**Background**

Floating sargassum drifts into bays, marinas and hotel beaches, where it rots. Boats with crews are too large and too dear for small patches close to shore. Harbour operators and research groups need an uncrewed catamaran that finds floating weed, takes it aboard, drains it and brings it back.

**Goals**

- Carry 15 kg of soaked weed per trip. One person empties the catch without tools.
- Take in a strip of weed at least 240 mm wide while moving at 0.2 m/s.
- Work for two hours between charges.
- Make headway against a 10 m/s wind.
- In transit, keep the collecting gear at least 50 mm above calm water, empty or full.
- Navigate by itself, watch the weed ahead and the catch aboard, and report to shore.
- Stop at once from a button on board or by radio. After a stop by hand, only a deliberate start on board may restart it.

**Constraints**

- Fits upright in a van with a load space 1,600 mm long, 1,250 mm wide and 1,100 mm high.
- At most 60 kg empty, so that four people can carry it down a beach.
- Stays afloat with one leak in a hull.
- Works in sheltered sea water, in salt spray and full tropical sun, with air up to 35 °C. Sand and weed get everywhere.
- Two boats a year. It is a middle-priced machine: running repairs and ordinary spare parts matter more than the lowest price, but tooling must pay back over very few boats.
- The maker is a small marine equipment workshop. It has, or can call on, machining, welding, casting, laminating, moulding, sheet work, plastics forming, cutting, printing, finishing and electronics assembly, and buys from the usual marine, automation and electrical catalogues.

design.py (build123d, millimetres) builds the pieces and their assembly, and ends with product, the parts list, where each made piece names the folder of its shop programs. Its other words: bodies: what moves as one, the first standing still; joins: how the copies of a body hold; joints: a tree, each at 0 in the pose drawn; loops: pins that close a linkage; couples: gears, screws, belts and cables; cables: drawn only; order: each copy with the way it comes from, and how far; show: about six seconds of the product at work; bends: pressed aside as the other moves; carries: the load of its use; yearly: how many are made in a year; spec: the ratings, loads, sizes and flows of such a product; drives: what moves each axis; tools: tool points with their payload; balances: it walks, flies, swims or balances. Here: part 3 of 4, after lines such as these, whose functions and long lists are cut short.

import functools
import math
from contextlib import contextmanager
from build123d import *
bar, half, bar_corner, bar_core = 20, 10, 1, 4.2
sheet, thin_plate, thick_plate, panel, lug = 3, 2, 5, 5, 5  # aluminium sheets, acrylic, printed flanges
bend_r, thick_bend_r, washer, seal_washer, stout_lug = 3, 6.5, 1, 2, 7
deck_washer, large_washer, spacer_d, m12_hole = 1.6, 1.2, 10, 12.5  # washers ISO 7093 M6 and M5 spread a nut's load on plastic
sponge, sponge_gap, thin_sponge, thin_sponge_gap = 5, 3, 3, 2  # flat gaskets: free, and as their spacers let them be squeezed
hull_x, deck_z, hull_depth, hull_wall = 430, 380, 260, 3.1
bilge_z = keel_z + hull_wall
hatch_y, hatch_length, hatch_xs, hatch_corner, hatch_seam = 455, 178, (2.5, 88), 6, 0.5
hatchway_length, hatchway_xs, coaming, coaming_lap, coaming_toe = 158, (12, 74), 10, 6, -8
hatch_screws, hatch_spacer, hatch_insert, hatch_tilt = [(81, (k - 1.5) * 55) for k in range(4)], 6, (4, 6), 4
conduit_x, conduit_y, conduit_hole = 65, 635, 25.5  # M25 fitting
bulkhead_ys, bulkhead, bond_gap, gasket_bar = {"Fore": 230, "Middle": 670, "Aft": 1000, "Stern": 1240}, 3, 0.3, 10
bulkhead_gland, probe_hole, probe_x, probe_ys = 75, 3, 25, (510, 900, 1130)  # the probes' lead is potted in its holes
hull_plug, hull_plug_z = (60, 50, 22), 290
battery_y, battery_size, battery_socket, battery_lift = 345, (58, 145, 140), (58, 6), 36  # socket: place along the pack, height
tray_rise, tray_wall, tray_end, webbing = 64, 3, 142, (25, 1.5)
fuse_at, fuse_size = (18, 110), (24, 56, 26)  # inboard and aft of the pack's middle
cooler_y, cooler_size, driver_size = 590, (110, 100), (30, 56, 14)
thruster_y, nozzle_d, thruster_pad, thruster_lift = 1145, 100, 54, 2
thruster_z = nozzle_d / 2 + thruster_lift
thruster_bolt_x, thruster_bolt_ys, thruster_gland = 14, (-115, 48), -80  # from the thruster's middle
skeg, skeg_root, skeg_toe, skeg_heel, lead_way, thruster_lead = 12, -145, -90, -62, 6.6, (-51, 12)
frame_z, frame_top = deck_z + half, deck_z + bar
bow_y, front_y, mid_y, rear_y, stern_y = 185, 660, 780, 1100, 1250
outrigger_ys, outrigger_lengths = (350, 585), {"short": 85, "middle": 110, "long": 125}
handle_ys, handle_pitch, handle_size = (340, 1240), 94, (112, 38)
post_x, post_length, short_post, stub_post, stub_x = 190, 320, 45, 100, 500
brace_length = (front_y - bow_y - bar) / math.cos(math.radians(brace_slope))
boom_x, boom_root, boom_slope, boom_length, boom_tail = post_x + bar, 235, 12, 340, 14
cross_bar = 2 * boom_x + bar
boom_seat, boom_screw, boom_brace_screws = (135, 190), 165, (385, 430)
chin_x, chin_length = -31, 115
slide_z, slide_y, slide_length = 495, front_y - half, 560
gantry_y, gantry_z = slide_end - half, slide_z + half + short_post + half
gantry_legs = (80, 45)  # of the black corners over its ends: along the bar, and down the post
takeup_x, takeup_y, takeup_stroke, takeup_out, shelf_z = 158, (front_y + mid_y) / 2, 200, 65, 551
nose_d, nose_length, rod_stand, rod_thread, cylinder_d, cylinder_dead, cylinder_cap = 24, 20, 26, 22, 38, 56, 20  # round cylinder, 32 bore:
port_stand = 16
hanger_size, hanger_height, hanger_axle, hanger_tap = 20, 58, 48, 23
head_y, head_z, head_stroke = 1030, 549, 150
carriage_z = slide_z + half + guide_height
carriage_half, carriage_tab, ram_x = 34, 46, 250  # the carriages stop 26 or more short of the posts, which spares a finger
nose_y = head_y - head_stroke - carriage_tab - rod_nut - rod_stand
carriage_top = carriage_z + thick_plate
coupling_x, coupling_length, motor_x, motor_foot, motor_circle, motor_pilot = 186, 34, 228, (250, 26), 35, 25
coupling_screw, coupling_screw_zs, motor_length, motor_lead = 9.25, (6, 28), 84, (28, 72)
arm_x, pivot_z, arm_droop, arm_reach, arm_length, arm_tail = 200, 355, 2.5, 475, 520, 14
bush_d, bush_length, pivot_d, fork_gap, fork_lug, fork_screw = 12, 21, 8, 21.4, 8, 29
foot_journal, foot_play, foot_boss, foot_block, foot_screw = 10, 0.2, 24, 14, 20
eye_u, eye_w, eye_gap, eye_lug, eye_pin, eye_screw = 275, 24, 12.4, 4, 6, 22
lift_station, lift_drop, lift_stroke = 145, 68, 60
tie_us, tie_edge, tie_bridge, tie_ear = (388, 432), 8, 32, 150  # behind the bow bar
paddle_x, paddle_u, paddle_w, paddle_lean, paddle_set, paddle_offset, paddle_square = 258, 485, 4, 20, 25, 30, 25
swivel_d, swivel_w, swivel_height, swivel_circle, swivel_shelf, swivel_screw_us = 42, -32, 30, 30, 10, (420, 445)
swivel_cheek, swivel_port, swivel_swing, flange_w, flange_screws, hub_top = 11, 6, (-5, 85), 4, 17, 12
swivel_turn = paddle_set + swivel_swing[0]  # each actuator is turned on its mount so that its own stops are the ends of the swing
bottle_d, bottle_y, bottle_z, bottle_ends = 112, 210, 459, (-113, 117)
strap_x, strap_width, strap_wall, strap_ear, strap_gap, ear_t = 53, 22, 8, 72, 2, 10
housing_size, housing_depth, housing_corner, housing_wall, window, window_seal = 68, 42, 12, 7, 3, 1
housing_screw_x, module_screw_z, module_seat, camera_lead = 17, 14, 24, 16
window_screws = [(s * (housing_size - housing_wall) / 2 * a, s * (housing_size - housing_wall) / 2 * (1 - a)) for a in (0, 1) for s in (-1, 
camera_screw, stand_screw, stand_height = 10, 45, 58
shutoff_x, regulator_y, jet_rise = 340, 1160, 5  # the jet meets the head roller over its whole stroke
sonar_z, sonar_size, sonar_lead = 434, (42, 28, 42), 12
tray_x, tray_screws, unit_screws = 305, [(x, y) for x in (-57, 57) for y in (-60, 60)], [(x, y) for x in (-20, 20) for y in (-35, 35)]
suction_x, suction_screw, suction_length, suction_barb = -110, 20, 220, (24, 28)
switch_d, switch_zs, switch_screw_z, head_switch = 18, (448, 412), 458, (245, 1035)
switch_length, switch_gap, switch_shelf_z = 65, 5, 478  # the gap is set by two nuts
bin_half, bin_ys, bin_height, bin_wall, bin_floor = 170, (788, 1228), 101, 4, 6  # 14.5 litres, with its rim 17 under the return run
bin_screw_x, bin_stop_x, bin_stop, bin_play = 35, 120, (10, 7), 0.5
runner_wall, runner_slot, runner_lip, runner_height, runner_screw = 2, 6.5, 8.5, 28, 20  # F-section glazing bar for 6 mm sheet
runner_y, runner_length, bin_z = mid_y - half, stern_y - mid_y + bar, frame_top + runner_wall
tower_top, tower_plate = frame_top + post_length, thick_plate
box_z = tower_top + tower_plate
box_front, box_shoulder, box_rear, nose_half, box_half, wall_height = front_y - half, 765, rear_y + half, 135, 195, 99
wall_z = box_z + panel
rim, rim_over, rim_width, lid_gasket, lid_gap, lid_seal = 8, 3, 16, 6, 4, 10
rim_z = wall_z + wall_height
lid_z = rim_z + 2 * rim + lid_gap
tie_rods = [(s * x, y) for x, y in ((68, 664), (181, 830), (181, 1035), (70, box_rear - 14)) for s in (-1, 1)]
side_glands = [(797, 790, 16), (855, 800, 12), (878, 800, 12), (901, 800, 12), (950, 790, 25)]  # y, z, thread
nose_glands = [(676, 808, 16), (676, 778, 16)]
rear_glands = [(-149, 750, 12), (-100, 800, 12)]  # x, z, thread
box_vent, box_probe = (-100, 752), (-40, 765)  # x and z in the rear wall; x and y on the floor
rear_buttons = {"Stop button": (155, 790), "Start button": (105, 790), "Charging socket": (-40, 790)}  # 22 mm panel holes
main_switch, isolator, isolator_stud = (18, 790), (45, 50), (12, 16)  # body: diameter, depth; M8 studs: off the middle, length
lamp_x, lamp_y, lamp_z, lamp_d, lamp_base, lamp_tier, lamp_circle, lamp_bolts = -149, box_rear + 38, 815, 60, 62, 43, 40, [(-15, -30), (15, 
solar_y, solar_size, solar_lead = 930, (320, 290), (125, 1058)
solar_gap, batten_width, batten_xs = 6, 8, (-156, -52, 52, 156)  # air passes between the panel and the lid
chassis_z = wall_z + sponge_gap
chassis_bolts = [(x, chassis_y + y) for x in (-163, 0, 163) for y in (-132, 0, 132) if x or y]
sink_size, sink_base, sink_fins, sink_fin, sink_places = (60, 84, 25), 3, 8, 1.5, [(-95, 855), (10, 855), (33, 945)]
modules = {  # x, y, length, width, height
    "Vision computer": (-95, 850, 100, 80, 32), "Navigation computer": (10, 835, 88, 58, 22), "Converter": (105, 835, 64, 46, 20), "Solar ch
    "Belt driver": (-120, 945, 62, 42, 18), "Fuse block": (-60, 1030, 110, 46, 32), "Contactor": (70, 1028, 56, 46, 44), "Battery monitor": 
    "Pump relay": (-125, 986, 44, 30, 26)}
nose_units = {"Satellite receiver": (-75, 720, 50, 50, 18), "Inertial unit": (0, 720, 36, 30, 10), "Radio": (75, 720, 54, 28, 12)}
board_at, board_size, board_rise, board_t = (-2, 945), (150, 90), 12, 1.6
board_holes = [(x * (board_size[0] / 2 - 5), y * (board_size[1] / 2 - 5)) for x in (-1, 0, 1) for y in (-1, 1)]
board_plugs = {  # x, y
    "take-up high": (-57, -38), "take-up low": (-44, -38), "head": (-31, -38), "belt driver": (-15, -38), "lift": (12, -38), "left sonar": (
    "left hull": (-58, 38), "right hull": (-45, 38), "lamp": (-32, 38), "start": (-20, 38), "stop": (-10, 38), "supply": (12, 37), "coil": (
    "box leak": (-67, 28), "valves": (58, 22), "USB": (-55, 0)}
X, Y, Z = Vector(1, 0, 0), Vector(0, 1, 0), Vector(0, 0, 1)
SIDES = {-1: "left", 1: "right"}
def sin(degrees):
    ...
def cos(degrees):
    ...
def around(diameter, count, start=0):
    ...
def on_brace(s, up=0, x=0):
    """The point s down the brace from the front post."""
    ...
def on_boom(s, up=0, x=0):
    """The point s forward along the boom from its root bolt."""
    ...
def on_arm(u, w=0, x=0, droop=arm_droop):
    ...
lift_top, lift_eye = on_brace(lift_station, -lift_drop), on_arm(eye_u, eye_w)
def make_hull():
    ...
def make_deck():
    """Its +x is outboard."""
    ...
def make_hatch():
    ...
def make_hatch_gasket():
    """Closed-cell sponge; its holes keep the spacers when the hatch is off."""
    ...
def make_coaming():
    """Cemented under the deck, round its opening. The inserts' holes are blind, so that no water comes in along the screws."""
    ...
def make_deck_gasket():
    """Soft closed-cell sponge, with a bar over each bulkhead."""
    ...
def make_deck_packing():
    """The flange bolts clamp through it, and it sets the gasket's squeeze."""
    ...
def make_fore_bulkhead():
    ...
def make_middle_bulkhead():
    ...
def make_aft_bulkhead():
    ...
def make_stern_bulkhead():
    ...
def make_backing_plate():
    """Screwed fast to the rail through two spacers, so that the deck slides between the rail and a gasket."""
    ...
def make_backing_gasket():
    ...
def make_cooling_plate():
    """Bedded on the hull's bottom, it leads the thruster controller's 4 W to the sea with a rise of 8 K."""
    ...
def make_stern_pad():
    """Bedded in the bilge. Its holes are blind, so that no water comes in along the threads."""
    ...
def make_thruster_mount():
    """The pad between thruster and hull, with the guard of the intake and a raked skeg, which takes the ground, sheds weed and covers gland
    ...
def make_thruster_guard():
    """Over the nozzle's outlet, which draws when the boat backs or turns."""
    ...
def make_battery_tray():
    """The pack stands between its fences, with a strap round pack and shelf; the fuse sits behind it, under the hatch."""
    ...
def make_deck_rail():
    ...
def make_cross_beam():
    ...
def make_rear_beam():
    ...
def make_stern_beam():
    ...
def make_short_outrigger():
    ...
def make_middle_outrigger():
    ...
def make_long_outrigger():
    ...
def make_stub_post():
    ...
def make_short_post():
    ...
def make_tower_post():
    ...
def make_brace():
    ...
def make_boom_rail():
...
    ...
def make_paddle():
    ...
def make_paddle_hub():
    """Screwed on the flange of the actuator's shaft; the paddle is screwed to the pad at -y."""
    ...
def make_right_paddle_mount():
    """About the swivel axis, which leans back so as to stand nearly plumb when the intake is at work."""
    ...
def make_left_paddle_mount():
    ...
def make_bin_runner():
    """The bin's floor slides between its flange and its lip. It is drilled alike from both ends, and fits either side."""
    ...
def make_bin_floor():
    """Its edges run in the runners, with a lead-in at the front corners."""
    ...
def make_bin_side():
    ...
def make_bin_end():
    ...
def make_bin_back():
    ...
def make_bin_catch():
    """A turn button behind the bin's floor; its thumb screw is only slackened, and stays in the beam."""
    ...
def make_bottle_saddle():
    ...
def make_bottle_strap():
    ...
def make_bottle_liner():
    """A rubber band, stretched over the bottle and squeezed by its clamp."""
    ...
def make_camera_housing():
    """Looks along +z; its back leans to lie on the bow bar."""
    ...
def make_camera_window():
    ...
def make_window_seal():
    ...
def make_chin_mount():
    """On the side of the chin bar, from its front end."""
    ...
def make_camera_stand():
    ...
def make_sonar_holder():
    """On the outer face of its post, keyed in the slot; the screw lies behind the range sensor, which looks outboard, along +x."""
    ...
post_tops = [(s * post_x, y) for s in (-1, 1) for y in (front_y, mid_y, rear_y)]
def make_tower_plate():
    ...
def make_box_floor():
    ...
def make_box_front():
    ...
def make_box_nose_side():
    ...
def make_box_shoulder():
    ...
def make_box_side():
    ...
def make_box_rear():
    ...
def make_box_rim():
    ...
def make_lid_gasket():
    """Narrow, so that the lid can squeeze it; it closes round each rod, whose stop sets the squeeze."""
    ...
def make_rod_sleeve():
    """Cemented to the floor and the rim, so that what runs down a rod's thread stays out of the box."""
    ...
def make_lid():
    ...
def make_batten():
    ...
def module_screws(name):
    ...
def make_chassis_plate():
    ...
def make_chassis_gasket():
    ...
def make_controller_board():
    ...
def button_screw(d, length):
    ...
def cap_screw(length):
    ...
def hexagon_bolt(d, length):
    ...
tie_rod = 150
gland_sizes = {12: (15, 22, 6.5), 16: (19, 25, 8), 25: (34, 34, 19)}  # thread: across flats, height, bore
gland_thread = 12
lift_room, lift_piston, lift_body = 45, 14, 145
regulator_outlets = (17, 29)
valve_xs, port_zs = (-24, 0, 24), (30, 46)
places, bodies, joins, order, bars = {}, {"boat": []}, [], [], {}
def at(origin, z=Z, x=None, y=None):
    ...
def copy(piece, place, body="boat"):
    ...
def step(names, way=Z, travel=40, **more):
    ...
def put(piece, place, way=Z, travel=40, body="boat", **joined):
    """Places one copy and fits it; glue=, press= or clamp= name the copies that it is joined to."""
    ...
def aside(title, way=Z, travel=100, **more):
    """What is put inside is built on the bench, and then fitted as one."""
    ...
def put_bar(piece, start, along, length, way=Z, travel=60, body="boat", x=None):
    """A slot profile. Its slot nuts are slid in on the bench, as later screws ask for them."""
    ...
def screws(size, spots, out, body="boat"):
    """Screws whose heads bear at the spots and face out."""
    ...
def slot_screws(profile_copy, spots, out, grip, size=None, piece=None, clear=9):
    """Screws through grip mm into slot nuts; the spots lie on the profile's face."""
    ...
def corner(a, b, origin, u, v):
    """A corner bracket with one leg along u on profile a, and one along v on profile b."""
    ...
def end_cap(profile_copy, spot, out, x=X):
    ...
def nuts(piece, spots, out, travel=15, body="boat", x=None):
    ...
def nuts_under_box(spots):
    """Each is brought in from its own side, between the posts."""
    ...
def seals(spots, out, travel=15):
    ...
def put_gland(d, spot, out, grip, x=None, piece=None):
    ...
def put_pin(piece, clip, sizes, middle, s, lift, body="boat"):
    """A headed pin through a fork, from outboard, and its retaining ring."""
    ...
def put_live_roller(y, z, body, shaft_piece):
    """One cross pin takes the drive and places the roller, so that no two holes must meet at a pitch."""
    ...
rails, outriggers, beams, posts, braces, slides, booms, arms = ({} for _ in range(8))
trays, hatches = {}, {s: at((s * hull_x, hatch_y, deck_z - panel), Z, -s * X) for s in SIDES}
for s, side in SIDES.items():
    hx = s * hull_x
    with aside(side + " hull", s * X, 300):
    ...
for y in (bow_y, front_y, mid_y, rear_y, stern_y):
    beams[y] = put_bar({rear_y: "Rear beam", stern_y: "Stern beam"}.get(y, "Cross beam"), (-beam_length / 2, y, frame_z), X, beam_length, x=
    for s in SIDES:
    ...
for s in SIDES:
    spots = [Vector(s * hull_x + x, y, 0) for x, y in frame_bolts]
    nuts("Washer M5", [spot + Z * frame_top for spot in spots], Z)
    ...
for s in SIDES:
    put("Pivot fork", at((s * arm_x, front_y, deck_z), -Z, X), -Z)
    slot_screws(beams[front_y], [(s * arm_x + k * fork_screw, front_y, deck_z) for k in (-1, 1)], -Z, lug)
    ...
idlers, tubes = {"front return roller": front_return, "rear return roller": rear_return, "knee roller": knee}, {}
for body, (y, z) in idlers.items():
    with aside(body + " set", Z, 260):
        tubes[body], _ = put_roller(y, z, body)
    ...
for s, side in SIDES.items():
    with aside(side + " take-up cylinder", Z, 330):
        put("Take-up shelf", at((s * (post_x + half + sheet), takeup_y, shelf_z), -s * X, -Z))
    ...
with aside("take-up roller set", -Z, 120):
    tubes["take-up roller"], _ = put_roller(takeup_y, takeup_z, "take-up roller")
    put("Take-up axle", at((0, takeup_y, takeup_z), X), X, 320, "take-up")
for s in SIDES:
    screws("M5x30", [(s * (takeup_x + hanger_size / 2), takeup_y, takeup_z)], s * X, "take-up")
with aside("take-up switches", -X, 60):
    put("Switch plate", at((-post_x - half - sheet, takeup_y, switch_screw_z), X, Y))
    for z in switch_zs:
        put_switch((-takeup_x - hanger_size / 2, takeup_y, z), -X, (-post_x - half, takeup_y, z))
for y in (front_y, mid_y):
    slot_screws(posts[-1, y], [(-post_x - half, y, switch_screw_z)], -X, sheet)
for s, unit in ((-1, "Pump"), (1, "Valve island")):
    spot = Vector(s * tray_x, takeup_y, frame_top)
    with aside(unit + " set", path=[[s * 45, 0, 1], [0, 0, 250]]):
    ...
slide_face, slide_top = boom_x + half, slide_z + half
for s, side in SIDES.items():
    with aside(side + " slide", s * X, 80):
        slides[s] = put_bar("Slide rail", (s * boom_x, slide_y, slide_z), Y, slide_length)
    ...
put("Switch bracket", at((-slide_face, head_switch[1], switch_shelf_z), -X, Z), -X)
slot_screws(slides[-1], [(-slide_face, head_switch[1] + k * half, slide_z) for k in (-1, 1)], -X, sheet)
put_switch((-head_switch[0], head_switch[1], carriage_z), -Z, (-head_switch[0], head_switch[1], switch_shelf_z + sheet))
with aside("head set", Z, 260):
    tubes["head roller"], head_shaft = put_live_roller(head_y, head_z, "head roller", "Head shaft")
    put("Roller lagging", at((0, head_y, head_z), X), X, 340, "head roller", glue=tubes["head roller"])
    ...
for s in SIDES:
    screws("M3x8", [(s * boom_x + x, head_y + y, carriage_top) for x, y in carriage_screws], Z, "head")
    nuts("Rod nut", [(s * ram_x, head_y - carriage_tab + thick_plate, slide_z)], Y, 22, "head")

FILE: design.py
with aside("belt drive", -X, 70):
    put("Motor bracket", at((-motor_x, head_y, carriage_top), Z, -X), body="head")
    face = at((-motor_x - sheet, head_y, head_z), X, Y)
    step([copy("Gearmotor", face, "head"), copy("Gearmotor shaft", face, "head roller")], -X)
    screws("M4x8", [(-motor_x, head_y + y, head_z + z) for y, z in around(motor_circle, 4, 45)], X, "head")
    put("Coupling", at((-coupling_x, head_y, head_z), -X, -Y), X, 25, "head roller", clamp=["Gearmotor shaft-1", head_shaft])
screws("M3x8", [(-coupling_x - z, head_y - coupling_screw, head_z + 3) for z in coupling_screw_zs], Z, "head roller")
screws("M5x10", [(-motor_foot[0], head_y + k * motor_foot[1], carriage_top + sheet) for k in (-1, 1)], Z, "head")

# Braces and boom
down_brace, brace_up = on_brace(1) - on_brace(0), on_brace(0, 1) - on_brace(0)
along_boom, boom_up = on_boom(1) - on_boom(0), on_boom(0, 1) - on_boom(0)
boom_end = boom_length - boom_tail
for s, side in SIDES.items():
    braces[s] = put_bar("Brace", on_brace(0, 0, s * post_x), down_brace, brace_length, s * X, x=brace_up)
    for post, station, out, way in ((posts[s, front_y], 0, s, 1), (posts[s, bow_y], brace_length, -s, -1)):
        spot = on_brace(station, 0, s * post_x + out * half)
        put("Link plate", at(spot + X * (sheet if out > 0 else 0), -X, -way * Y), out * X, 20)
        spots = [spot + (Z * v - Y * u) * way for u, v in link_holes]
        slot_screws(post, spots[:2], out * X, sheet)
        slot_screws(braces[s], spots[2:], out * X, sheet)
    put("Cylinder hanger", at(on_brace(lift_station, -half, s * post_x), -brace_up, X), -brace_up)
    slot_screws(braces[s], [on_brace(lift_station + k * eye_screw, -half, s * post_x) for k in (-1, 1)], -brace_up, lug)
    put(side.capitalize() + " boom bracket", at(on_boom(0, 0, s * (post_x + half))), s * X)
    slot_screws(braces[s], [on_brace(station, 0, s * (post_x + half)) for station in boom_brace_screws], s * X, lug)
    booms[s] = put_bar("Boom rail", on_boom(-boom_tail, 0, s * boom_x), along_boom, boom_length, boom_up)
    slot_screws(braces[s], [on_boom(0, 0, s * (post_x + half))], s * X, bar)
    slot_screws(booms[s], [on_boom(boom_screw, -half, s * boom_x)], -boom_up, lug)
bow_bar = put_bar("Cross bar", on_boom(boom_end + half, 0, -cross_bar / 2), X, cross_bar, along_boom, x=boom_up)
for s in SIDES:
    corner(booms[s], bow_bar, on_boom(boom_end, 0, s * (boom_x - half)), -along_boom, -s * X)
    end_cap(bow_bar, on_boom(boom_end + half, 0, s * cross_bar / 2), s * X, boom_up)

# Intake, with its paddles and cylinders
along_arm, arm_up = on_arm(1) - on_arm(0), on_arm(0, 1) - on_arm(0)
swivel_up = arm_up * cos(paddle_lean) - along_arm * sin(paddle_lean)
swivels = {s: at(on_arm(paddle_u, paddle_w, s * paddle_x), swivel_up, X) for s in SIDES}
swivel_seats = {s: swivels[s] * Pos(0, 0, swivel_w) * Rot(0, 0, -s * swivel_turn) for s in SIDES}
lift_way, foot = (lift_eye - lift_top).normalized(), on_arm(arm_reach)
for s, side in SIDES.items():
    place = at(lift_top + X * s * post_x, lift_way, s * X)
    kind = "Sensing lift" if s > 0 else "Lift"
    step([copy(kind + " cylinder", place, side + " lift cylinder"), copy(kind + " piston rod", place, side + " lift rod")], -Z, 60)
    put_pin("Clevis pin", "Retaining ring 4", clevis_pin, lift_top + X * s * post_x, s, 200)
with aside("intake set", -Z, 120):
    tubes["foot roller"], _ = put_live_roller(foot.Y, foot.Z, "foot roller", "Foot shaft")
    for s, side in SIDES.items():
        with aside(side + " arm", s * X, 30):
            arms[s] = put_bar("Intake arm", on_arm(-arm_tail, 0, s * arm_x), along_arm, arm_length, body="intake")
            end_cap(arms[s], on_arm(arm_length - arm_tail, 0, s * arm_x), along_arm)
            put("Arm bush", at(on_arm(0, 0, s * arm_x - bush_length / 2), X), -X, 30, "intake", press=arms[s])
            put("Foot block", at(on_arm(arm_reach, 0, s * (arm_x - half)), -s * X, along_arm), -s * X, body="intake")
            slot_screws(arms[s], [on_arm(arm_reach + k * foot_screw, 0, s * (arm_x - half)) for k in (-1, 1)], -s * X, lug)
            put("Arm fork", at(on_arm(eye_u, half, s * arm_x), arm_up, -s * X), arm_up, body="intake")
            slot_screws(arms[s], [on_arm(eye_u + k * eye_screw, half, s * arm_x) for k in (-1, 1)], arm_up, lug)
            swivel = swivels[s]
            put(side.capitalize() + " paddle mount", swivel, s * X, body="intake")
            slot_screws(arms[s], [on_arm(u, 0, s * (arm_x + half)) for u in swivel_screw_us], s * X, swivel_cheek)
            turned, paddle = swivel * Rot(0, 0, -s * paddle_set), side + " paddle"
            step([copy("Paddle actuator", swivel_seats[s], "intake"), copy("Paddle actuator shaft", turned * Pos(0, 0, swivel_w), paddle)], swivel_up)
            screws("M4x16", [(swivel_seats[s] * Pos(x, y, -swivel_shelf)).position for x, y in around(swivel_circle, 3, 90)], -swivel_up, "intake")
            ahead = (turned * Pos(0, -1, 0)).position - turned.position
            with aside(paddle + " set", swivel_up, 70):
                hub = put("Paddle hub", turned, body=paddle)
                spots = [(turned * Pos(x, -paddle_offset, z)).position for x, z in around(paddle_square * math.sqrt(2), 4, 45)]
                for spot in spots:
                    put("Insert M4", at(spot, ahead), ahead, 12, paddle, press=hub)
                put("Paddle", turned * at((0, -paddle_offset - (panel if s < 0 else 0), 0), -s * Y, s * X), ahead, body=paddle)
                screws("M4x10", [spot + ahead * panel for spot in spots], ahead, paddle)
            screws("M3x12", [(turned * Pos(x, y, hub_top)).position for x, y in around(flange_screws, 4, 45)], swivel_up, paddle)
    put("Intake tie", at(on_arm(0, half), arm_up, -X), arm_up, body="intake")
    for s in SIDES:
        slot_screws(arms[s], [on_arm(u, half, s * arm_x) for u in tie_us], arm_up, sheet)
for s in SIDES:
    put_pin("Pivot pin", "Retaining ring 6", pivot_pin, on_arm(0, 0, s * arm_x), s, -260)
    put_pin("Clevis pin", "Retaining ring 4", clevis_pin, lift_eye + X * s * post_x, s, 300, "intake")
step([copy("Belt", Pos())], in_place="threaded")  # threaded open, and its fingers hot-vulcanised where it lies; it is changed the same way

# Bottle and bow cameras
chin = put_bar("Chin bar", (chin_x, bow_y - half, frame_z), -Y, chin_length, -Y)
corner(chin, beams[bow_y], (chin_x + half, bow_y - half, frame_z), -Y, X)
chin_end = Vector(chin_x + half, bow_y - half - chin_length, frame_z)
end_cap(chin, chin_end - X * half, -Y)
with aside("chin camera set", X, 60):
    put("Chin mount", at(chin_end))
    put("Chin camera", at(chin_end + X * 23, -Y, X), -Y)
    screws("M3x10", [chin_end + Vector(23 + k * camera_screw, lug, 0) for k in (-1, 1)], Y)
slot_screws(chin, [chin_end + Y * y for y in (18, 38)], X, lug)
bottle_axis, saddles, liners = Vector(0, bottle_y, bottle_z), {}, {}
for s in SIDES:
    saddles[s] = put("Bottle saddle", at(bottle_axis + X * s * strap_x))
    slot_screws(beams[bow_y], [(s * strap_x, bow_y - half, frame_z)], -Y, lug)
with aside("bottle set", Z, 130):
    bottle = put("Air bottle", at(bottle_axis, X))
    for s in SIDES:
        liners[s] = put("Bottle liner", at(bottle_axis + X * s * strap_x, X), s * X, 90, press=bottle, clamp=saddles[s])
    put("Bottle regulator", at(bottle_axis + X * bottle_ends[1], X, (0, -cos(35), sin(35))), X, 20)
for s in SIDES:
    put("Bottle strap", at(bottle_axis + X * s * strap_x), Z, 70, clamp=liners[s])
    ears = [bottle_axis + Vector(s * strap_x, k * strap_ear, 0) for k in (-1, 1)]
    screws("M5x30", [ear + Z * (strap_gap / 2 + ear_t) for ear in ears], Z)
    step([copy("Lock nut M5", at(ear - Z * (strap_gap / 2 + ear_t), -Z, X)) for ear in ears], path=[[0, 0, -12], [s * 40, 0, 0], [0, 0, 250]])
step([copy("Shut-off valve", at((shutoff_x, bow_y, frame_top)))], path=[[-12, -4, 0.5], [0, 0, 50]])
slot_screws(beams[bow_y], [(shutoff_x, bow_y, frame_top)], Z, sheet)
lens = on_boom(boom_end + bar)
put("Camera housing", at(lens, -Y, X), along_boom)
seals([lens + X * k * housing_screw_x + along_boom * lug for k in (-1, 1)], along_boom, 45)
slot_screws(bow_bar, [lens + X * k * housing_screw_x for k in (-1, 1)], along_boom, lug + seal_washer)
put("Bow camera", at(lens - Y * module_seat, -Y, X), -Y)
step([copy("Tapping screw", at(lens + Vector(0, -module_seat - 1.6, k * module_screw_z), -Y)) for k in (-1, 1)], -Y, 30)
put("Window seal", at(lens - Y * (housing_depth - 0.1), -Y, X), -Y)
put("Camera window", at(lens - Y * (housing_depth + 0.8), -Y, X), -Y)
step([copy("Tapping screw", at(lens + Vector(x, -housing_depth - 0.8 - window, z), -Y)) for x, z in window_screws], -Y, 15)

# Regulators, gantry and bin
for s in SIDES:
    put("Filter regulator" if s > 0 else "Take-up regulator", at((s * slide_face, regulator_y, slide_z), Z, s * X), s * X)
    slot_screws(slides[s], [(s * slide_face, regulator_y + k * 30, slide_z) for k in (-1, 1)], s * X, sheet)
    posts[s, gantry_y] = put_bar("Short post", (s * boom_x, gantry_y, slide_top), Z, short_post)
    corner(slides[s], posts[s, gantry_y], (s * boom_x, gantry_y - half, slide_top), -Y, Z)
gantry = put_bar("Cross bar", (-cross_bar / 2, gantry_y, gantry_z), X, cross_bar)
for s in SIDES:
    corner(gantry, posts[s, gantry_y], (s * (boom_x - half), gantry_y, gantry_z - half), -s * X, -Z)
    edge = Vector(s * cross_bar / 2, gantry_y, gantry_z + half)
    put("Gantry corner", at(edge, Z, -s * X))
    slot_screws(gantry, [edge - X * s * (gantry_legs[0] - bar)], Z, lug)
    slot_screws(posts[s, gantry_y], [edge - Z * (gantry_legs[1] - half)], s * X, lug)
put("Suction pipe", at((suction_x, mid_y, deck_z)), -Z)
slot_screws(beams[mid_y], [(suction_x + suction_screw, mid_y, deck_z)], -Z, sheet)
put("Spray nozzle", at((-18, gantry_y, gantry_z - half)), -Z)
slot_screws(gantry, [(-18, gantry_y, gantry_z - half)], -Z, sheet)
put("Camera stand", at((0, gantry_y, gantry_z + half)))
slot_screws(gantry, [(k * stand_screw, gantry_y, gantry_z + half) for k in (-1, 1)], Z, stout_lug)
watch = Vector(0, gantry_y + half - lug, gantry_z + half + stand_height + 23)
put("Bin camera", at(watch, -Y, X), -Y)
screws("M3x10", [watch + Vector(k * camera_screw, lug, 0) for k in (-1, 1)], Y)
for s in SIDES:
    put("Bin runner", at((s * (post_x - half), runner_y + (runner_length if s < 0 else 0), frame_top), s * Y, -s * X), Y, runner_length + bar)
    for y in (mid_y, rear_y):
        spot = Vector(s * (post_x - half), y, frame_top + runner_screw)
        nuts("Washer M5", [spot - X * s * runner_wall], -s * X)
        slot_screws(posts[s, y], [spot], -s * X, runner_wall + washer)
    put("Bin stop", at((s * bin_stop_x, mid_y, frame_top)), Z, 15)
    slot_screws(beams[mid_y], [(s * bin_stop_x, mid_y, frame_top)], Z, bin_stop[1])
with aside("bin", Y, 540):
    floor = put("Bin floor", at((0, stern_y, bin_z)))
    sides = [put("Bin side", at((x, sum(bin_ys) / 2, bin_z + bin_floor), X, Y), glue=floor) for x in (-bin_half, bin_half - bin_wall)]
    for piece, y in (("Bin end", bin_ys[0] + bin_wall), ("Bin back", bin_ys[1])):
        put(piece, at((0, y, bin_z + bin_floor), -Y, X), Z, 130, glue=[floor, *sides])
spots = [(s * bin_screw_x, stern_y + half, frame_z) for s in SIDES]
nuts("Bin catch", spots, Y, x=-X)
slot_screws(beams[stern_y], spots, Y, lug, piece="Thumb screw")

# Electronics box
put("Tower plate", at((0, 0, tower_top)), Z, 130)
step([copy("Countersunk screw", at((x, y, box_z))) for x, y in post_tops], Z, 20)
with aside("box", Z, 130):
    floor = put("Box floor", at((0, 0, box_z)))
    walls = [put("Box front", at((0, box_front + panel, wall_z), -Y, X), glue=floor), put("Box rear", at((0, box_rear, wall_z), -Y, X), glue=floor)]
    for s in SIDES:
        walls += [put("Box nose side", at((s * nose_half - (panel if s > 0 else 0), 0, wall_z), X, Y), s * X, glue=[floor, walls[0]])]
        walls += [put("Box shoulder", at((0, box_shoulder + (panel if s > 0 else 0), wall_z), -s * Y, s * X), s * X, 70, glue=[floor, walls[-1]])]
        walls += [put("Box side", at((s * box_half - (panel if s > 0 else 0), 0, wall_z), X, Y), s * X, glue=[floor, walls[-1], walls[1]])]
        for x, glands in ((box_half, side_glands), (nose_half, nose_glands)):
            for y, z, d in glands:
                put_gland(d, (s * x, y, z), s * X, panel, Z if x == box_half else Y)
    for x, z, d in rear_glands:
        put_gland(d, (x, box_rear, z), Y, panel, Z)
    put_gland(12, (box_vent[0], box_rear, box_vent[1]), Y, panel, Z, "Vent")
    for piece, (x, z) in rear_buttons.items():
        put(piece, at((x, box_rear, z), Y), Y, 45)
        nuts("Button nut", [(x, box_rear - panel, z)], -Y, 35)
    put("Lamp bracket", at((lamp_x, box_rear, lamp_z), Y, -Z), Y)
    screws("M5x20", [(lamp_x + x, box_rear + thick_plate, lamp_z + z) for x, z in lamp_bolts], Y)
    seals([(lamp_x + x, box_rear - panel, lamp_z + z) for x, z in lamp_bolts], -Y)
    nuts("Lock nut M5", [(lamp_x + x, box_rear - panel - seal_washer, lamp_z + z) for x, z in lamp_bolts], -Y)
    tiers = (("Lamp base", 0), ("Green tier", lamp_base), ("Red tier", lamp_base + lamp_tier), ("Lamp cap", lamp_base + 2 * lamp_tier))
    step([copy(piece, at((lamp_x, lamp_y, lamp_z + z))) for piece, z in tiers], Z, 60)
    screws("M4x14", [(lamp_x + x, lamp_y + y, lamp_z - thick_plate) for x, y in around(lamp_circle, 3, 90)], -Z)
    for piece, (x, y, *_) in nose_units.items():
        put(piece, at((x, y, wall_z)), Z, 110, glue=floor)
    put("Leak probe", at((*box_probe, wall_z)), Z, 110, glue=floor)
    sleeves = [put("Rod sleeve", at((x, y, wall_z)), Z, 110, glue=floor) for x, y in tie_rods]
nuts("Chassis spacer", [(x, y, wall_z) for x, y in chassis_bolts], Z, 110)
put("Chassis gasket", at((0, 0, wall_z - (sponge - sponge_gap) / 2)), Z, 120)
with aside("chassis", Z, 140):
    chassis = put("Chassis plate", at((0, 0, chassis_z)))
    for piece, (x, y, *_) in modules.items():
        put(piece, at((x, y, chassis_z + thin_plate)))
        nuts("Sealing screw", [(x + u, y + v, chassis_z) for u, v in module_screws(piece)], -Z)
    spots = [Vector(board_at[0] + x, board_at[1] + y, chassis_z) for x, y in board_holes]
    step([copy("Board spacer", at(spot + Z * thin_plate)) for spot in spots])
    nuts("Sealing screw", spots, -Z)
    for x, y in sink_places:
        put("Heat sink", at((x, y, chassis_z), -Z, X), -Z, glue=chassis)
    board_z = chassis_z + thin_plate + board_rise
    put("Controller board", at((*board_at, board_z)))
    screws("M3x6", [spot + Z * (thin_plate + board_rise + board_t) for spot in spots], Z)
seals([(x, y, chassis_z + thin_plate) for x, y in chassis_bolts], Z, 110)
screws("M5x25", [(x, y, chassis_z + thin_plate + seal_washer) for x, y in chassis_bolts], Z)
nuts_under_box(chassis_bolts)
step([copy("Main switch", at((main_switch[0], box_rear - panel, main_switch[1]), Y, X))], path=[[0, -55, 0], [0, 0, 80]])
nuts("Button nut", [(main_switch[0], box_rear, main_switch[1])], Y, 40)
lower_rim = put("Box rim", at((0, 0, rim_z)), Z, 45, glue=walls + sleeves)
step([copy("Tie rod", at((x, y, tower_top - 7 + tie_rod))) for x, y in tie_rods], Z, tie_rod)
nuts("Lid stop", [(x, y, rim_z + rim) for x, y in tie_rods], Z, 35)  # tapped, so that the box stays bolted down with its lid off
step([copy("Wing nut", at((x, y, tower_top), -Z, X)) for x, y in tie_rods[:2]], path=[[0, 0, -15], [0, -660, 0]])
nuts_under_box(tie_rods[2:-2])
nuts("Lock nut M5", [(x, y, tower_top) for x, y in tie_rods[-2:]], -Z)
put("Lid gasket", at((0, 0, rim_z + rim)), glue=lower_rim)
with aside("lid", Z, 40):
    lid = put("Lid", at((0, 0, lid_z)))
    put("Box rim", at((0, 0, lid_z - rim)), -Z, glue=lid)
    battens = [put("Batten", at((x, solar_y, lid_z + panel)), glue=lid) for x in batten_xs]
    put("Solar panel", at((0, solar_y, lid_z + panel + solar_gap)), glue=[lid, *battens])
nuts("Large washer", [(x, y, lid_z + panel) for x, y in tie_rods], Z)
for piece, rods in (("Wing nut", tie_rods[:2]), ("Knurled nut", tie_rods[2:])):
    nuts(piece, [(x, y, lid_z + panel + large_washer) for x, y in rods], Z, x=X)

# The packs go in last, through the hatches, so that all is wired while it is dead
for s in SIDES:
    place = at((s * hull_x, battery_y, bilge_z + tray_rise))
    pack = copy("Battery", place)
    step([pack], path=[[0, 0, battery_lift], [0, hatch_y - battery_y, 0], [-s * sum(hatchway_xs) / 2, 0, 0], [0, 0, 300]])
    strap = copy("Battery strap", place)
    step([strap], in_place="tied")
    joins += [[strap, pack, "tie"], [strap, trays[s], "tie"]]
    spots = [(hatches[s] * Pos(x, y)).position for x, y in hatch_screws]
    nuts("Hatch spacer", spots, Z)
    step([copy("Hatch", hatches[s] * Pos(0, 0, sponge_gap))], turn={"at": [s * (hull_x - half), hatch_y, deck_z], "axis": [0, s, 0], "angle": hatch_tilt},
         path=[[-s * half * cos(hatch_tilt), 0, half * sin(hatch_tilt)], [0, 0, 150]])
    nuts("Hatch screw", [spot + Z * panel for spot in spots], Z)


# ---------------------------------------------------------------- cables and tubes

cables = []


def cable(d, finish, *corners, widest=None):
    """Straight from corner to corner, each rounded as widely as there is room for. A corner that moves is (body, point)."""
    owners, spots = zip(*[(c[0], Vector(c[1])) if isinstance(c, tuple) and isinstance(c[0], str) else ("boat", Vector(c)) for c in corners])
    ways = [(b - a).normalized() for a, b in zip(spots, spots[1:])]
    turns = [0, *[math.tan(math.radians(a.get_angle(b)) / 2) for a, b in zip(ways, ways[1:])], 0]
    room = [(b - a).length / (u + v + 1e-6) for a, b, u, v in zip(spots, spots[1:], turns, turns[1:])]
    through = [(owners[0], spots[0], ways[0])]
    for k in range(1, len(spots) - 1):
        reach = turns[k] * min(room[k - 1], room[k], widest or 8 * d)
        through += [(owners[k], spots[k] - ways[k - 1] * reach, ways[k - 1]), (owners[k], spots[k] + ways[k] * reach, ways[k])]
    through.append((owners[-1], spots[-1], ways[-1]))
    apart = [point for point, after in zip(through, through[1:]) if (point[1] - after[1]).length > 0.5] + through[-1:]
    cables.append({"d": d, "finish": finish, "through": [[body, [round(v, 2) for v in spot], [round(v, 4) for v in way]] for body, spot, way in apart]})


def terminal(name, along, edge):
    """A screw terminal on the fore (-1) or aft (1) edge of a module."""
    x, y, _, wide, high = modules[name]
    return Vector(x + along, y + edge * (wide / 2 - 5), chassis_z + thin_plate + high)


def socket(name, along=0):
    if name in nose_units:
        x, y, _, _, high = nose_units[name]
        return Vector(x + along, y, wall_z + high)
    return Vector(board_at[0] + board_plugs[name][0] + along, board_at[1] + board_plugs[name][1], board_z + board_t)


def down_to(end, level):
    return [Vector(end.X, end.Y, level), end]


def jumper(d, finish, a, b, level):
    cable(d, finish, *down_to(a, level)[::-1], *down_to(b, level))


def through_wall(s, gland, out, inward, x=box_half):
    """From out mm outside a side wall to inward mm inside it."""
    return [Vector(s * (x + k), *gland[:2]) for k in (out, gland_sizes[gland[2]][1], -gland_thread, -inward)]


# Rails: battery 12.8 V, two packs fused at 30 A each, through the battery monitor's shunt and then the main switch (16 mm2) to the contactor and the first bank of fuses. The monitor tells the navigation computer what charge is left.
#   The charger takes the solar panel (18 V 1 A) or the charging socket (19 V 4 A), and feeds the stud between shunt and main switch through its own fuse, so that the packs charge, and the charge is counted, with the boat switched off.
#   Logic 12 V, first bank: converter, fused 7.5 A; controller board, 1.1 A, fused 3 A. 5 V, 10 A from the converter: computers, and by USB cameras, GPS, inertial unit, radio.
#   On the board, resettable fuses part the microcontroller, the proximity switches, the stack light, the stop chain (0.5 A each), valves and pump relay (0.75 A) and the 5 V sensors (0.2 A).
#   Drive 12 V, 50 A from the contactor (16 mm2) to the second bank: thruster controllers 17 A each (6 mm2, fused 25 A), belt driver 10 A at stall (fused 15 A), pump 2.5 A through its relay (fused 4 A).
#   Through its auxiliary contact: seven valve coils of 0.1 A, four at a time, and the coil of the pump's relay.
# Thrusters: their controllers in the hulls, pulse signal from the board. Belt motor and its encoder: belt driver, six-core lead. Valves and the pump's relay: low-side switches on the board.
# Inputs of the board: three proximity switches, the lift's position, two range sensors, bottle pressure, seven leak probes, belt current and encoder, and whether the drive rail is live.
# Stop chain: the stop button feeds a relay on the board, which Start pulls in and which then holds itself, so that after a stop by hand only Start restarts the boat.
#   Behind that latch lie the radio's relay, the contactor's coil and the board's watchdog in series: after a remote stop or a lapse of the program, the contactor comes back when radio and pulses do, with all outputs cleared.
#   A stop cuts the drive rail and leaves the computers on. The three valves spring to their shut centres and the dump valve vents their supply: head, intake and paddles stay where they are.
# Air: bottle 300 bar, 8 bar to the shut-off valve and the island's pilots; right regulator 6 bar through the dump valve to intake and paddles, and through the regulator plate 2.5 bar to the head; the island's two rows of fittings are the ports A and B.
#   Left regulator 1 bar on top of the take-up pistons, which pull 85 N in the belt and breathe through their lower ports; its check valve keeps the belt taut when the bottle runs out.
#   A bin takes one stroke of the intake and one of the head, which steps forward as it fills: 3 of the bottle's 290 normal litres. A swing of the paddles takes 0.5.
LEAD, RED, WHITE, BLUE, SKY, CLEAR = "black rubber", "red plastic", "white plastic", "#0c50c8 plastic", "#18a0e8 plastic", "#b8c8e0 plastic"
tube_d, hose_d, heavy, main_d = 6, 10, 5, 7
pack_stud, load_stud = (Vector(main_switch[0] + k * isolator_stud[0], box_rear - panel - isolator[1] - isolator_stud[1], main_switch[1]) for k in (-1, 1))
stop_back, start_back, charge_back = (Vector(rear_buttons[name][0], box_rear - 34, rear_buttons[name][1]) for name in ("Stop button", "Start button", "Charging socket"))
arches = {-1: [(-320, 950, 790), (-440, 800, 660), (-495, 635, 500)], 1: [(330, 950, 790), (440, 790, 585), (495, 635, 490)]}
into_run, along_run, run_corner, run_radius = Vector(-2, 9, 0).normalized(), Vector(2, 3, 0).normalized(), Vector(-555, 400, 422), 140
tied_run = [run_corner + into_run * station for station in (-110, -65)] + [run_corner + along_run * station for station in (0, 80, 165, 250)]  # here a lead is tied on a tube

# Hulls and conduits. The strands are potted in the deck's fitting, and lie in a loop between it and the hull's plug, clear of the pack's way out
# Packs, controllers and plugs stand the same way round in both hulls, with their positive poles to the right
for s, side in SIDES.items():
    hx, shelf, gland_z = s * hull_x, bilge_z + tray_rise, bilge_z + bulkhead_gland
    mouth, port = Vector(hx + s * conduit_x, conduit_y, deck_z), Vector(s * box_half, *side_glands[-1][:2])
    cable(25, "black plastic", port + X * s * gland_sizes[25][1], *arches[s], mouth + Z * gland_sizes[25][1], widest=300)
    plus, minus = (Vector(hx + x, battery_y + battery_socket[0], shelf + battery_size[2] + battery_socket[1]) for x in (6, -6))
    fuse, driver = Vector(hx - s * fuse_at[0], battery_y + fuse_at[1], shelf + fuse_size[2]), Vector(hx, cooler_y, bilge_z + thin_plate + driver_size[2])
    plug = Vector(hx, bulkhead_ys["Middle"] - bulkhead / 2 - hull_plug[2], hull_plug_z)
    probes = [Vector(hx + probe_x, y, bilge_z + 6) for y in probe_ys]
    jumper(heavy, RED, plus, fuse - Y * 18, plus.Z + 30)
    return_pole = plug + Vector(-22, 0, -18)
    cable(heavy, LEAD, *down_to(driver + Vector(-10, -20, 0), return_pole.Z - 10)[::-1], return_pole - Y * 25, return_pole)
    cable(6, LEAD, *down_to(driver + Y * 20, gland_z)[::-1], (hx, thruster_y + thruster_gland, gland_z),
          (hx, thruster_y + thruster_gland, thruster_z + thruster_lead[1]), (hx, thruster_y + thruster_lead[0], thruster_z + thruster_lead[1]), widest=28)
    for fore, aft in zip(probes, probes[1:]):
        jumper(2.5, WHITE, aft - Y * 6, fore + Y * 6, gland_z)
    strands = [
        (heavy, RED, fuse + Y * 18, 22, (1, 1), down_to(terminal("Battery monitor", 6 * s - 8, -1), 800)),
        (heavy, LEAD, minus, -22, (-1, -1), down_to(terminal("Fuse block", 8 * s - 30, -1), 800)),
        (heavy, RED, driver + Vector(10, -20, 0), 11, (-1, 1), down_to(terminal("Fuse block", 10 * s + 10, 1), 812)),
        (4, LEAD, driver, 0, (1, -1), down_to(socket(side + " hull"), 778)),
        (2.5, WHITE, probes[0] - Y * 6, -11, (0, 0), down_to(socket(side + " hull", 3), 772))]
    for d, finish, start, pole, (j, k), end in strands:
        low, high = (plug + Vector(pole, 0, z) for z in (-10, 12))
        level = max(low.Z, start.Z + 22)
        cable(d, finish, *down_to(start, level)[::-1], *([] if level == low.Z else [(start.X, 470, level), (low.X, 520, low.Z)]), low - Y * 30, low)
        shift = Vector(k * s, j, k) * 3.2
        loop = [high - Y * 40, (high.X, 560, high.Z), (mouth.X + shift.X, 560, 320 + 6 * j)]
        cable(d, finish, high, *loop, mouth + shift - Z * 55, mouth + shift - Z * gland_thread, *[Vector(c) + shift for c in arches[s][::-1]], port + shift - X * s * gland_thread, port + shift - X * s * 45, *end, widest=300)

# Inside the box
cable(main_d, RED, pack_stud, pack_stud - Y * 45, pack_stud + Vector(20, -60, 36), *down_to(terminal("Battery monitor", 12, 1), 830))
cable(main_d, RED, load_stud, load_stud - Y * 55, load_stud + Vector(35, -60, 20), *down_to(terminal("Contactor", 20, -1), 812))
cable(heavy, RED, load_stud - Z * 2, load_stud - Vector(0, 40, 2), *down_to(terminal("Fuse block", 20, -1), 802))
jumper(main_d, RED, terminal("Contactor", -20, -1), terminal("Fuse block", 44, 1), 822)
jumper(2, LEAD, terminal("Battery monitor", -12, 1), terminal("Fuse block", -10, -1), 836)
jumper(4, LEAD, terminal("Fuse block", -44, 1), terminal("Pump relay", -10, 1), 790)
jumper(3, LEAD, socket("pump relay"), terminal("Pump relay", 10, 1), 828)
jumper(2.5, WHITE, Vector(*box_probe, wall_z + 6), socket("box leak"), 786)
jumper(3, LEAD, terminal("Battery monitor", 16, -1), terminal("Navigation computer", 30, 1), 804)
jumper(4, LEAD, terminal("Contactor", -4, 1), socket("interlock"), 808)
jumper(heavy, LEAD, terminal("Fuse block", -24, 1), terminal("Belt driver", 10, 1), 796)
jumper(heavy, LEAD, terminal("Fuse block", 8, -1), socket("supply"), 792)
jumper(4, LEAD, terminal("Fuse block", 36, -1), terminal("Converter", -10, 1), 806)
jumper(4, LEAD, terminal("Fuse block", -36, -1), terminal("Solar charger", -12, 1), 799)
cable(4, RED, pack_stud - Z * 2, pack_stud - Vector(0, 84, 2), *down_to(terminal("Solar charger", -24, 1), 782))
cable(4, LEAD, charge_back, charge_back - Y * 75, *down_to(terminal("Solar charger", 6, 1), 814))
cable(4, LEAD, (*solar_lead, lid_z + panel), (*solar_lead, 825), (160, 860, 825), (110, 860, 815), *down_to(terminal("Solar charger", 20, 1), 805))  # slack enough to lift the lid and pull its plug
jumper(4, LEAD, terminal("Converter", -20, -1), terminal("Navigation computer", 30, -1), 782)
jumper(4, LEAD, terminal("Converter", 0, -1), terminal("Vision computer", 36, -1), 790)
jumper(4, BLUE, terminal("Vision computer", 30, 1), terminal("Navigation computer", -30, 1), 790)
jumper(3.5, LEAD, terminal("Navigation computer", -10, 1), socket("USB"), 782)
jumper(3.5, LEAD, socket("belt driver"), terminal("Belt driver", 20, -1), 776)
for k, name in enumerate(nose_units):
    jumper(3, LEAD, socket(name), terminal("Navigation computer", 15 * k - 30, -1), 778)
cable(3, LEAD, stop_back, stop_back - Y * 90, *down_to(socket("stop"), 788))
jumper(2, RED, socket("coil", -1.25), socket("Radio", 18), 800)
jumper(2, RED, socket("Radio", 10), terminal("Contactor", 8, 1), 818)
jumper(2, LEAD, terminal("Contactor", 18, 1), socket("coil", 1.25), 824)
cable(3, LEAD, start_back, start_back - Y * 70, *down_to(socket("start"), 782))

# Leads outside the box
gap_x = (slide_face + ram_x - cylinder_d / 2) / 2  # between slide rail and head cylinder
motor_end = Vector(-motor_x - sheet - motor_lead[1], head_y, head_z - motor_lead[0])
cable(7, LEAD, ("head", motor_end), ("head", motor_end - Z * 45), (-320, 900, 405), (-290, 820, 480), (-275, 797, 560), (-250, 797, 680), *through_wall(-1, side_glands[0], 60, 45), *down_to(terminal("Belt driver", -15, -1), 800))
for k, (z, name) in enumerate(zip(switch_zs, ("take-up high", "take-up low"))):
    tail, y = Vector(-takeup_x - hanger_size / 2 - switch_gap - switch_length, takeup_y, z), 790 + 8 * k
    cable(4, LEAD, tail, tail - X * 17, tail + Vector(-17, 40, 6), (-gap_x, y, z + 10), (-gap_x, y, 660), (-240, side_glands[1 + k][0], 740), *through_wall(-1, side_glands[1 + k], 45, 40), *down_to(socket(name), 800))
tail = Vector(-head_switch[0], head_switch[1], carriage_z - switch_gap - switch_length)
cable(4, LEAD, tail, tail - Z * 26, (-gap_x, rear_y, 422), (-gap_x, rear_y, 690), (-240, side_glands[3][0], 730), *through_wall(-1, side_glands[3], 45, 40), *down_to(socket("head"), 806))
cable(6, LEAD, (-tray_x, takeup_y + 60, frame_top + sheet + 58), (-tray_x, takeup_y + 60, 500), (-275, 680, 545), (-240, 676, 630), *through_wall(-1, nose_glands[1], 85, 40, nose_half), (-40, 760, 812), *down_to(terminal("Pump relay", 0, -1), 812))
chin_side = chin_end + Vector(44, -12, 0)
cable(4, WHITE, chin_side, chin_side + X * 22, (45, 130, 374), (-60, 181, 376), (-275, 181, 376), (-300, 208, 380), (-330, 204, 412), (-410, 190, 414), (-490, 232, 420), *[spot + Z * 5 for spot in tied_run], (-gap_x, 635, 440), (-gap_x, 690, 470),
      (-gap_x, 690, 690), *through_wall(-1, nose_glands[0], 75, 40, nose_half), *down_to(terminal("Vision computer", -20, -1), 808), widest=run_radius)
cable(7, LEAD, (tray_x, takeup_y + 35, frame_top + sheet + 50), (tray_x, takeup_y + 35, 510), (265, 790, 580), (250, 797, 680), *through_wall(1, side_glands[0], 60, 45), *down_to(socket("valves"), 800))
for s, side in SIDES.items():
    back, y = Vector(s * (stub_x + half + sonar_size[0] - 20), outrigger_ys[1], sonar_z), 794 - 4 * s
    across = [(-385, 810, 408), (-300, 812, 395), (-270, 808, 374), (gap_x, y, 374)] if s < 0 else [(385, 812, 408), (gap_x, y, 420)]
    up = Vector(s * (stub_x + half + sonar_lead), outrigger_ys[1], sonar_z)
    cable(3, WHITE, back, up, up + Z * 40, (s * 518, 604, 495), (s * 445, 604, 495), (s * 432, 565, 412), (s * 366, 505, 406), (s * 322, 590, 412), (s * 385, 660, 408), *across, (gap_x, y, 660), (240, side_glands[1 + (s < 0)][0], 740),
          *through_wall(1, side_glands[1 + (s < 0)], 45, 40), *down_to(socket(side + " sonar"), 794 - 3 * s))
sensor_way = Vector(0, cos(35), -sin(35))
sensor = bottle_axis + X * (bottle_ends[1] + 26) + sensor_way * 36
cable(4, LEAD, sensor, sensor + sensor_way * 22, (228, 285, 430), on_boom(90, -5, slide_face + 6), on_boom(0, -5, slide_face + 6), on_brace(50, -5, post_x + 22), (240, 700, 640), (240, side_glands[3][0], 720),
      *through_wall(1, side_glands[3], 45, 40), *down_to(socket("pressure"), 786))
sensor = lift_top + lift_way * 60 + X * (post_x + 15)
cable(4, LEAD, ("right lift cylinder", sensor), ("right lift cylinder", sensor + X * 25), (228, 540, 560), (250, 676, 630), *through_wall(1, nose_glands[1], 85, 40, nose_half), (45, 790, 796), *down_to(socket("lift"), 796))
hole = lens + Vector(0, -camera_lead, -camera_lead)
cable(4, LEAD, hole + Vector(7, camera_lead - module_seat, 0), hole + X * 18, hole + X * 60, on_boom(boom_end + half, -14, 110), on_boom(boom_end + half, -14, slide_face + 6), on_boom(260, 0, slide_face + 6), on_boom(0, 0, slide_face + 6),
      on_brace(50, 0, post_x + 22), (238, 664, 680), *through_wall(1, nose_glands[0], 80, 40, nose_half), *down_to(terminal("Vision computer", 0, -1), 818))
x, z, _ = rear_glands[0]
cable(4, LEAD, (lamp_x, lamp_y, lamp_z), (lamp_x, lamp_y, z), (x, box_rear + gland_sizes[12][1], z), (x, box_rear - 28, z), (x + 10, box_rear - 45, 790), *down_to(socket("lamp"), 806))
x, z, _ = rear_glands[1]
cable(4, LEAD, watch + Vector(-24, -13, 22), watch + Vector(-24, -13, 70), (x, box_rear + 60, z), (x, box_rear - 40, z), *down_to(terminal("Vision computer", 0, 1), 822))

# Air supply
valve_in, outlet = Vector(shutoff_x - 24, bow_y - 20, frame_top - 8), bottle_axis + X * (bottle_ends[1] + 78)
cable(hose_d, SKY, outlet, outlet + X * 75, valve_in + Vector(-32, -3, 0), valve_in)
beside = Vector(hull_x + 20, handle_ys[0], frame_top + 12)  # the tubes pass outboard of the handle
inlets = {s: Vector(s * (slide_face + 23), regulator_y + 30, slide_z - 17) for s in SIDES}
outlets = {(s, k): Vector(s * (slide_face + x), regulator_y - 30, slide_z - 17) for s in SIDES for k, x in enumerate(regulator_outlets)}
island = Vector(tray_x, takeup_y, frame_top + sheet)
cable(tube_d, BLUE, valve_in + X * 54, valve_in + Vector(62, -3, 1), (402, 142, 410), (468, 190, 414), beside + Vector(3.3, -60, 0), beside + Vector(3.3, 70, 0), (447, 585, 436), (462, 720, 412), (462, 1080, 412), (350, 1245, 450), inlets[1] + Y * 55, inlets[1], widest=100)
cable(tube_d, BLUE, valve_in + Vector(54, 0, 22), valve_in + Vector(80, 0, 22), beside + Vector(-3.3, -80, 0), beside + Vector(-3.3, 70, 0), (438, 585, 430), (440, 850, 414), island + Vector(20, 140, 10), island + Vector(20, 58, 10), widest=100)
cable(tube_d, BLUE, outlets[1, 1], outlets[1, 1] - Y * 60, island + Vector(-20, 160, 30), island + Vector(-20, 90, 10), island + Vector(-20, 58, 10))
cable(tube_d, BLUE, valve_in + Vector(9, 0, -14), valve_in + Vector(9, 0, -40), (270, 190, 373), (190, 190, 374), (0, 150, 358), (-190, 189, 373), (-285, 189, 373), (-318, 164, 376), (-345, 152, 392), (-400, 140, 410), (-515, 220, 412), *tied_run,
      (-398, 800, 420), (-400, 1190, 420), inlets[-1] + Vector(-40, 60, -10), inlets[-1] + Y * 30, inlets[-1], widest=run_radius)
for s in SIDES:
    port = Vector(s * (takeup_x + cylinder_d / 2 + port_stand), takeup_y, shelf_z + takeup_stroke + cylinder_dead - cylinder_cap / 2)
    way = [(-275, 1060, 440), (-270, 950, 455), (-gap_x, 840, 465), (-gap_x, 755, 465)] if s < 0 else [(-237, 1060, 430), (-215, 1050, 390), (gap_x, 1050, 390), (gap_x, 980, 440), (gap_x, 755, 440)]
    start = outlets[-1, int(s < 0)]
    cable(tube_d, SKY, start, start - Y * 22, *way, (s * gap_x, 755, 680), port + Vector(s * 30, 0, -50), port + X * s * 30, port)
apex = run_corner + (along_run - into_run).normalized() * run_radius * (1 / cos(into_run.get_angle(along_run) / 2) - 1)
ties = [(tied_run[1], into_run), (apex, into_run + along_run), *[(spot, along_run) for spot in tied_run[3:5]]]
step([copy("Cable tie", at(spot, way, Z)) for spot, way in ties], in_place="tied")

# From the valve island to both sides: head, intake and paddles
for valve, x in enumerate(valve_xs):
    for row, z in enumerate(port_zs):
        for s, side in SIDES.items():
            start, y, level = island + Vector(x + s * 5.5, -54, z), front_y - 14 - 7 * row, frame_top - 3.5 - 6.5 * valve
            lead = [start] + ([(start.X, y, start.Z), (start.X, y, level)] if s < 0 else [])
            if valve == 0:
                port = Vector(s * ram_x, nose_y - (head_stroke + cylinder_dead - cylinder_cap / 2 if row else cylinder_cap / 2), slide_z - cylinder_d / 2 - port_stand)
                way = {(1, 1): [(start.X, port.Y, start.Z), (start.X, port.Y, 395), (ram_x, port.Y, 395)], (1, 0): [(start.X, 635, start.Z), (ram_x - 3, 635, start.Z), (ram_x, port.Y, 425)],
                       (-1, 0): [(-ram_x + 4, y, level), (-ram_x, 642, 358), (-ram_x, port.Y, 358), (-ram_x, port.Y, 378)], (-1, 1): [(-205, y, level), (-ram_x, port.Y, 415)]}[s, row]
                cable(tube_d, BLUE, *lead, *way, port)
            elif valve == 1:
                body, port = side + " lift cylinder", lift_top + lift_way * (24 if row else lift_body - 22) + X * s * (post_x + 20)
                way = [(start.X, 560, start.Z)] if s > 0 else [(-272 - 8 * row, y, level), (-272 - 8 * row, 580, 425 + 12 * row)]
                cable(tube_d, BLUE, *lead, *way, (body, port + Vector(s * 70, -15, 0)), (body, port + X * s * 25), (body, port))
            else:
                port, aft = ((swivel_seats[s] * Pos(s * swivel_port * (2 * row - 1), v, 16)).position for v in (30, 62))
                way = {(1, 0): [(start.X, 560, start.Z), (300, 380, 425), (285, 270, 430)], (1, 1): [(start.X, 560, start.Z), (405, 370, 510), (365, 262, 460), (305, 243, 395)],
                       (-1, 0): [(-262, y, level), (-262, 580, 410), (-290, 370, 462), (-280, 280, 470)], (-1, 1): [(-255, y, level), (-250, 560, 444), (-340, 365, 515), (-296, 258, 460)]}[s, row]
                cable(tube_d, BLUE, *lead, *way, ("intake", aft), ("intake", port))

# Sea water, from between the hulls through the pump to the spray nozzle
suction, delivery = (Vector(-tray_x + x, takeup_y - 40, frame_top + sheet + 34) for x in (44, -44))
pipe, barb = Vector(suction_x - suction_barb[0], mid_y, deck_z - suction_barb[1]), Vector(0, gantry_y + 24, gantry_z - half - 12)
cable(hose_d, CLEAR, suction, suction + X * 32, (-229, 690, 390), (-215, 775, 350), pipe - X * 30, pipe)
cable(hose_d, CLEAR, delivery, delivery - X * 55, (-385, 800, 450), (-350, 1150, 455), (-310, 1270, 510), (-200, 1270, barb.Z), barb + Y * 38, barb)

def copies(piece, shape):
    return [place * shape for place in places[piece]]


if __name__ == "__main__":
    assembly = Compound(children=[
        *copies("Hull", make_hull()),  # Hull
        *copies("Fore bulkhead", make_fore_bulkhead()),  # Fore bulkhead
        *copies("Middle bulkhead", make_middle_bulkhead()),  # Middle bulkhead
        *copies("Aft bulkhead", make_aft_bulkhead()),  # Aft bulkhead
        *copies("Stern bulkhead", make_stern_bulkhead()),  # Stern bulkhead
        *copies("Deck", make_deck()),  # Deck
        *copies("Box floor", make_box_floor()),  # Box floor
        *copies("Box front", make_box_front()),  # Box front
        *copies("Box nose side", make_box_nose_side()),  # Box nose side
        *copies("Box shoulder", make_box_shoulder()),  # Box shoulder
        *copies("Box side", make_box_side()),  # Box side
        *copies("Box rear", make_box_rear()),  # Box rear
        *copies("Box rim", make_box_rim()),  # Box rim
        *copies("Lid", make_lid()),  # Lid
        *copies("Paddle", make_paddle()),  # Paddle
        *copies("Bin floor", make_bin_floor()),  # Bin floor
        *copies("Bin side", make_bin_side()),  # Bin side
        *copies("Bin end", make_bin_end()),  # Bin end
        *copies("Bin back", make_bin_back()),  # Bin back
        *copies("Camera window", make_camera_window()),  # Camera window
        *copies("Deck gasket", make_deck_gasket()),  # Deck gasket
        *copies("Roller lagging", make_roller_lagging()),  # Roller lagging
        *copies("Window seal", make_window_seal()),  # Window seal
        *copies("Bottle liner", make_bottle_liner()),  # Bottle liner
        *copies("Lid gasket", make_lid_gasket()),  # Lid gasket
        *copies("Belt", make_belt()),  # Belt
        *copies("Deck rail", make_deck_rail()),  # Deck rail
        *copies("Cross beam", make_cross_beam()),  # Cross beam
        *copies("Rear beam", make_rear_beam()),  # Rear beam
        *copies("Stern beam", make_stern_beam()),  # Stern beam
        *copies("Short outrigger", make_short_outrigger()),  # Short outrigger
        *copies("Middle outrigger", make_middle_outrigger()),  # Middle outrigger
        *copies("Long outrigger", make_long_outrigger()),  # Long outrigger
        *copies("Stub post", make_stub_post()),  # Stub post
        *copies("Short post", make_short_post()),  # Short post
        *copies("Tower post", make_tower_post()),  # Tower post
        *copies("Brace", make_brace()),  # Brace
        *copies("Boom rail", make_boom_rail()),  # Boom rail
        *copies("Cross bar", make_cross_bar()),  # Cross bar
        *copies("Chin bar", make_chin_bar()),  # Chin bar
        *copies("Slide rail", make_slide_rail()),  # Slide rail
        *copies("Intake arm", make_intake_arm()),  # Intake arm
        *copies("Bin runner", make_bin_runner()),  # Bin runner
        *copies("Roller tube", make_roller_tube()),  # Roller tube
        *copies("Axle sleeve", make_axle_sleeve()),  # Axle sleeve
        *copies("Head block", make_head_block()),  # Head block
        *copies("Take-up hanger", make_takeup_hanger()),  # Take-up hanger
        *copies("Stern pad", make_stern_pad()),  # Stern pad
        *copies("Backing plate", make_backing_plate()),  # Backing plate
        *copies("Cooling plate", make_cooling_plate()),  # Cooling plate
        *copies("Nose bracket", make_nose_bracket()),  # Nose bracket
        *copies("Head tie", make_head_tie()),  # Head tie
        *copies("Tower plate", make_tower_plate()),  # Tower plate
        *copies("Chassis plate", make_chassis_plate()),  # Chassis plate
        *copies("Utility plate", make_utility_plate()),  # Utility plate
        *copies("Lamp bracket", make_lamp_bracket()),  # Lamp bracket
        *copies("Tee plate", make_tee_plate()),  # Tee plate
        *copies("Link plate", make_link_plate()),  # Link plate
        *copies("Cheek plate", make_cheek_plate()),  # Cheek plate
        *copies("Take-up shelf", make_takeup_shelf()),  # Take-up shelf
        *copies("Motor bracket", make_motor_bracket()),  # Motor bracket
        *copies("Switch bracket", make_switch_bracket()),  # Switch bracket
        *copies("Switch plate", make_switch_plate()),  # Switch plate
        *copies("Left carriage", make_left_carriage()),  # Left carriage
        *copies("Right carriage", make_right_carriage()),  # Right carriage
        *copies("Idler axle", make_idler_axle()),  # Idler axle
        *copies("Take-up axle", make_takeup_axle()),  # Take-up axle
        *copies("Head shaft", make_head_shaft()),  # Head shaft
        *copies("Foot shaft", make_foot_shaft()),  # Foot shaft
        *copies("Pivot pin", make_pivot_pin()),  # Pivot pin
        *copies("Clevis pin", make_clevis_pin()),  # Clevis pin
        *copies("Idler plug", make_idler_plug()),  # Idler plug
        *copies("Drive plug", make_drive_plug()),  # Drive plug
        *copies("Tail plug", make_tail_plug()),  # Tail plug
        *copies("Arm bush", make_arm_bush()),  # Arm bush
        *copies("Foot block", make_foot_block()),  # Foot block
        *copies("Scraper", make_scraper()),  # Scraper
        *copies("Thruster mount", make_thruster_mount()),  # Thruster mount
        *copies("Thruster guard", make_thruster_guard()),  # Thruster guard
        *copies("Battery tray", make_battery_tray()),  # Battery tray
        *copies("Left boom bracket", make_left_boom_bracket()),  # Left boom bracket
        *copies("Right boom bracket", make_right_boom_bracket()),  # Right boom bracket
        *copies("Pivot fork", make_pivot_fork()),  # Pivot fork
        *copies("Arm fork", make_arm_fork()),  # Arm fork
        *copies("Cylinder hanger", make_cylinder_hanger()),  # Cylinder hanger
        *copies("Paddle hub", make_paddle_hub()),  # Paddle hub
        *copies("Left paddle mount", make_left_paddle_mount()),  # Left paddle mount
        *copies("Right paddle mount", make_right_paddle_mount()),  # Right paddle mount
        *copies("Bottle saddle", make_bottle_saddle()),  # Bottle saddle
        *copies("Bottle strap", make_bottle_strap()),  # Bottle strap
        *copies("Camera housing", make_camera_housing()),  # Camera housing
        *copies("Chin mount", make_chin_mount()),  # Chin mount
        *copies("Camera stand", make_camera_stand()),  # Camera stand
        *copies("Sonar holder", make_sonar_holder()),  # Sonar holder
        *copies("Gantry corner", make_gantry_corner()),  # Gantry corner
        *copies("Bin catch", make_bin_catch()),  # Bin catch
        *copies("Controller board", make_controller_board()),  # Controller board
        *copies("Deck packing", make_deck_packing()),  # Deck packing
        *copies("Coaming", make_coaming()),  # Coaming
        *copies("Intake tie", make_intake_tie()),  # Intake tie
        *copies("Hatch", make_hatch()),  # Hatch
        *copies("Hatch gasket", make_hatch_gasket()),  # Hatch gasket
        *copies("Backing gasket", make_backing_gasket()),  # Backing gasket
        *copies("Chassis gasket", make_chassis_gasket()),  # Chassis gasket
        *copies("Rod sleeve", make_rod_sleeve()),  # Rod sleeve
        *copies("Batten", make_batten()),  # Batten
        *copies("Screw M5x8", button_screw(5, 8)),  # Screw M5x8
        *copies("Screw M5x10", button_screw(5, 10)),  # Screw M5x10
        *copies("Screw M5x12", button_screw(5, 12)),  # Screw M5x12
        *copies("Screw M5x16", button_screw(5, 16)),  # Screw M5x16
        *copies("Screw M5x20", button_screw(5, 20)),  # Screw M5x20
        *copies("Screw M5x25", button_screw(5, 25)),  # Screw M5x25
        *copies("Screw M5x30", button_screw(5, 30)),  # Screw M5x30
        *copies("Frame bolt", hexagon_bolt(5, 40)),  # Frame bolt
        *copies("Screw M4x8", button_screw(4, 8)),  # Screw M4x8
        *copies("Screw M4x10", button_screw(4, 10)),  # Screw M4x10
        *copies("Screw M4x14", button_screw(4, 14)),  # Screw M4x14
        *copies("Screw M4x16", button_screw(4, 16)),  # Screw M4x16
        *copies("Screw M3x6", cap_screw(6)),  # Screw M3x6
        *copies("Screw M3x8", cap_screw(8)),  # Screw M3x8
        *copies("Screw M3x10", cap_screw(10)),  # Screw M3x10
        *copies("Screw M3x12", cap_screw(12)),  # Screw M3x12
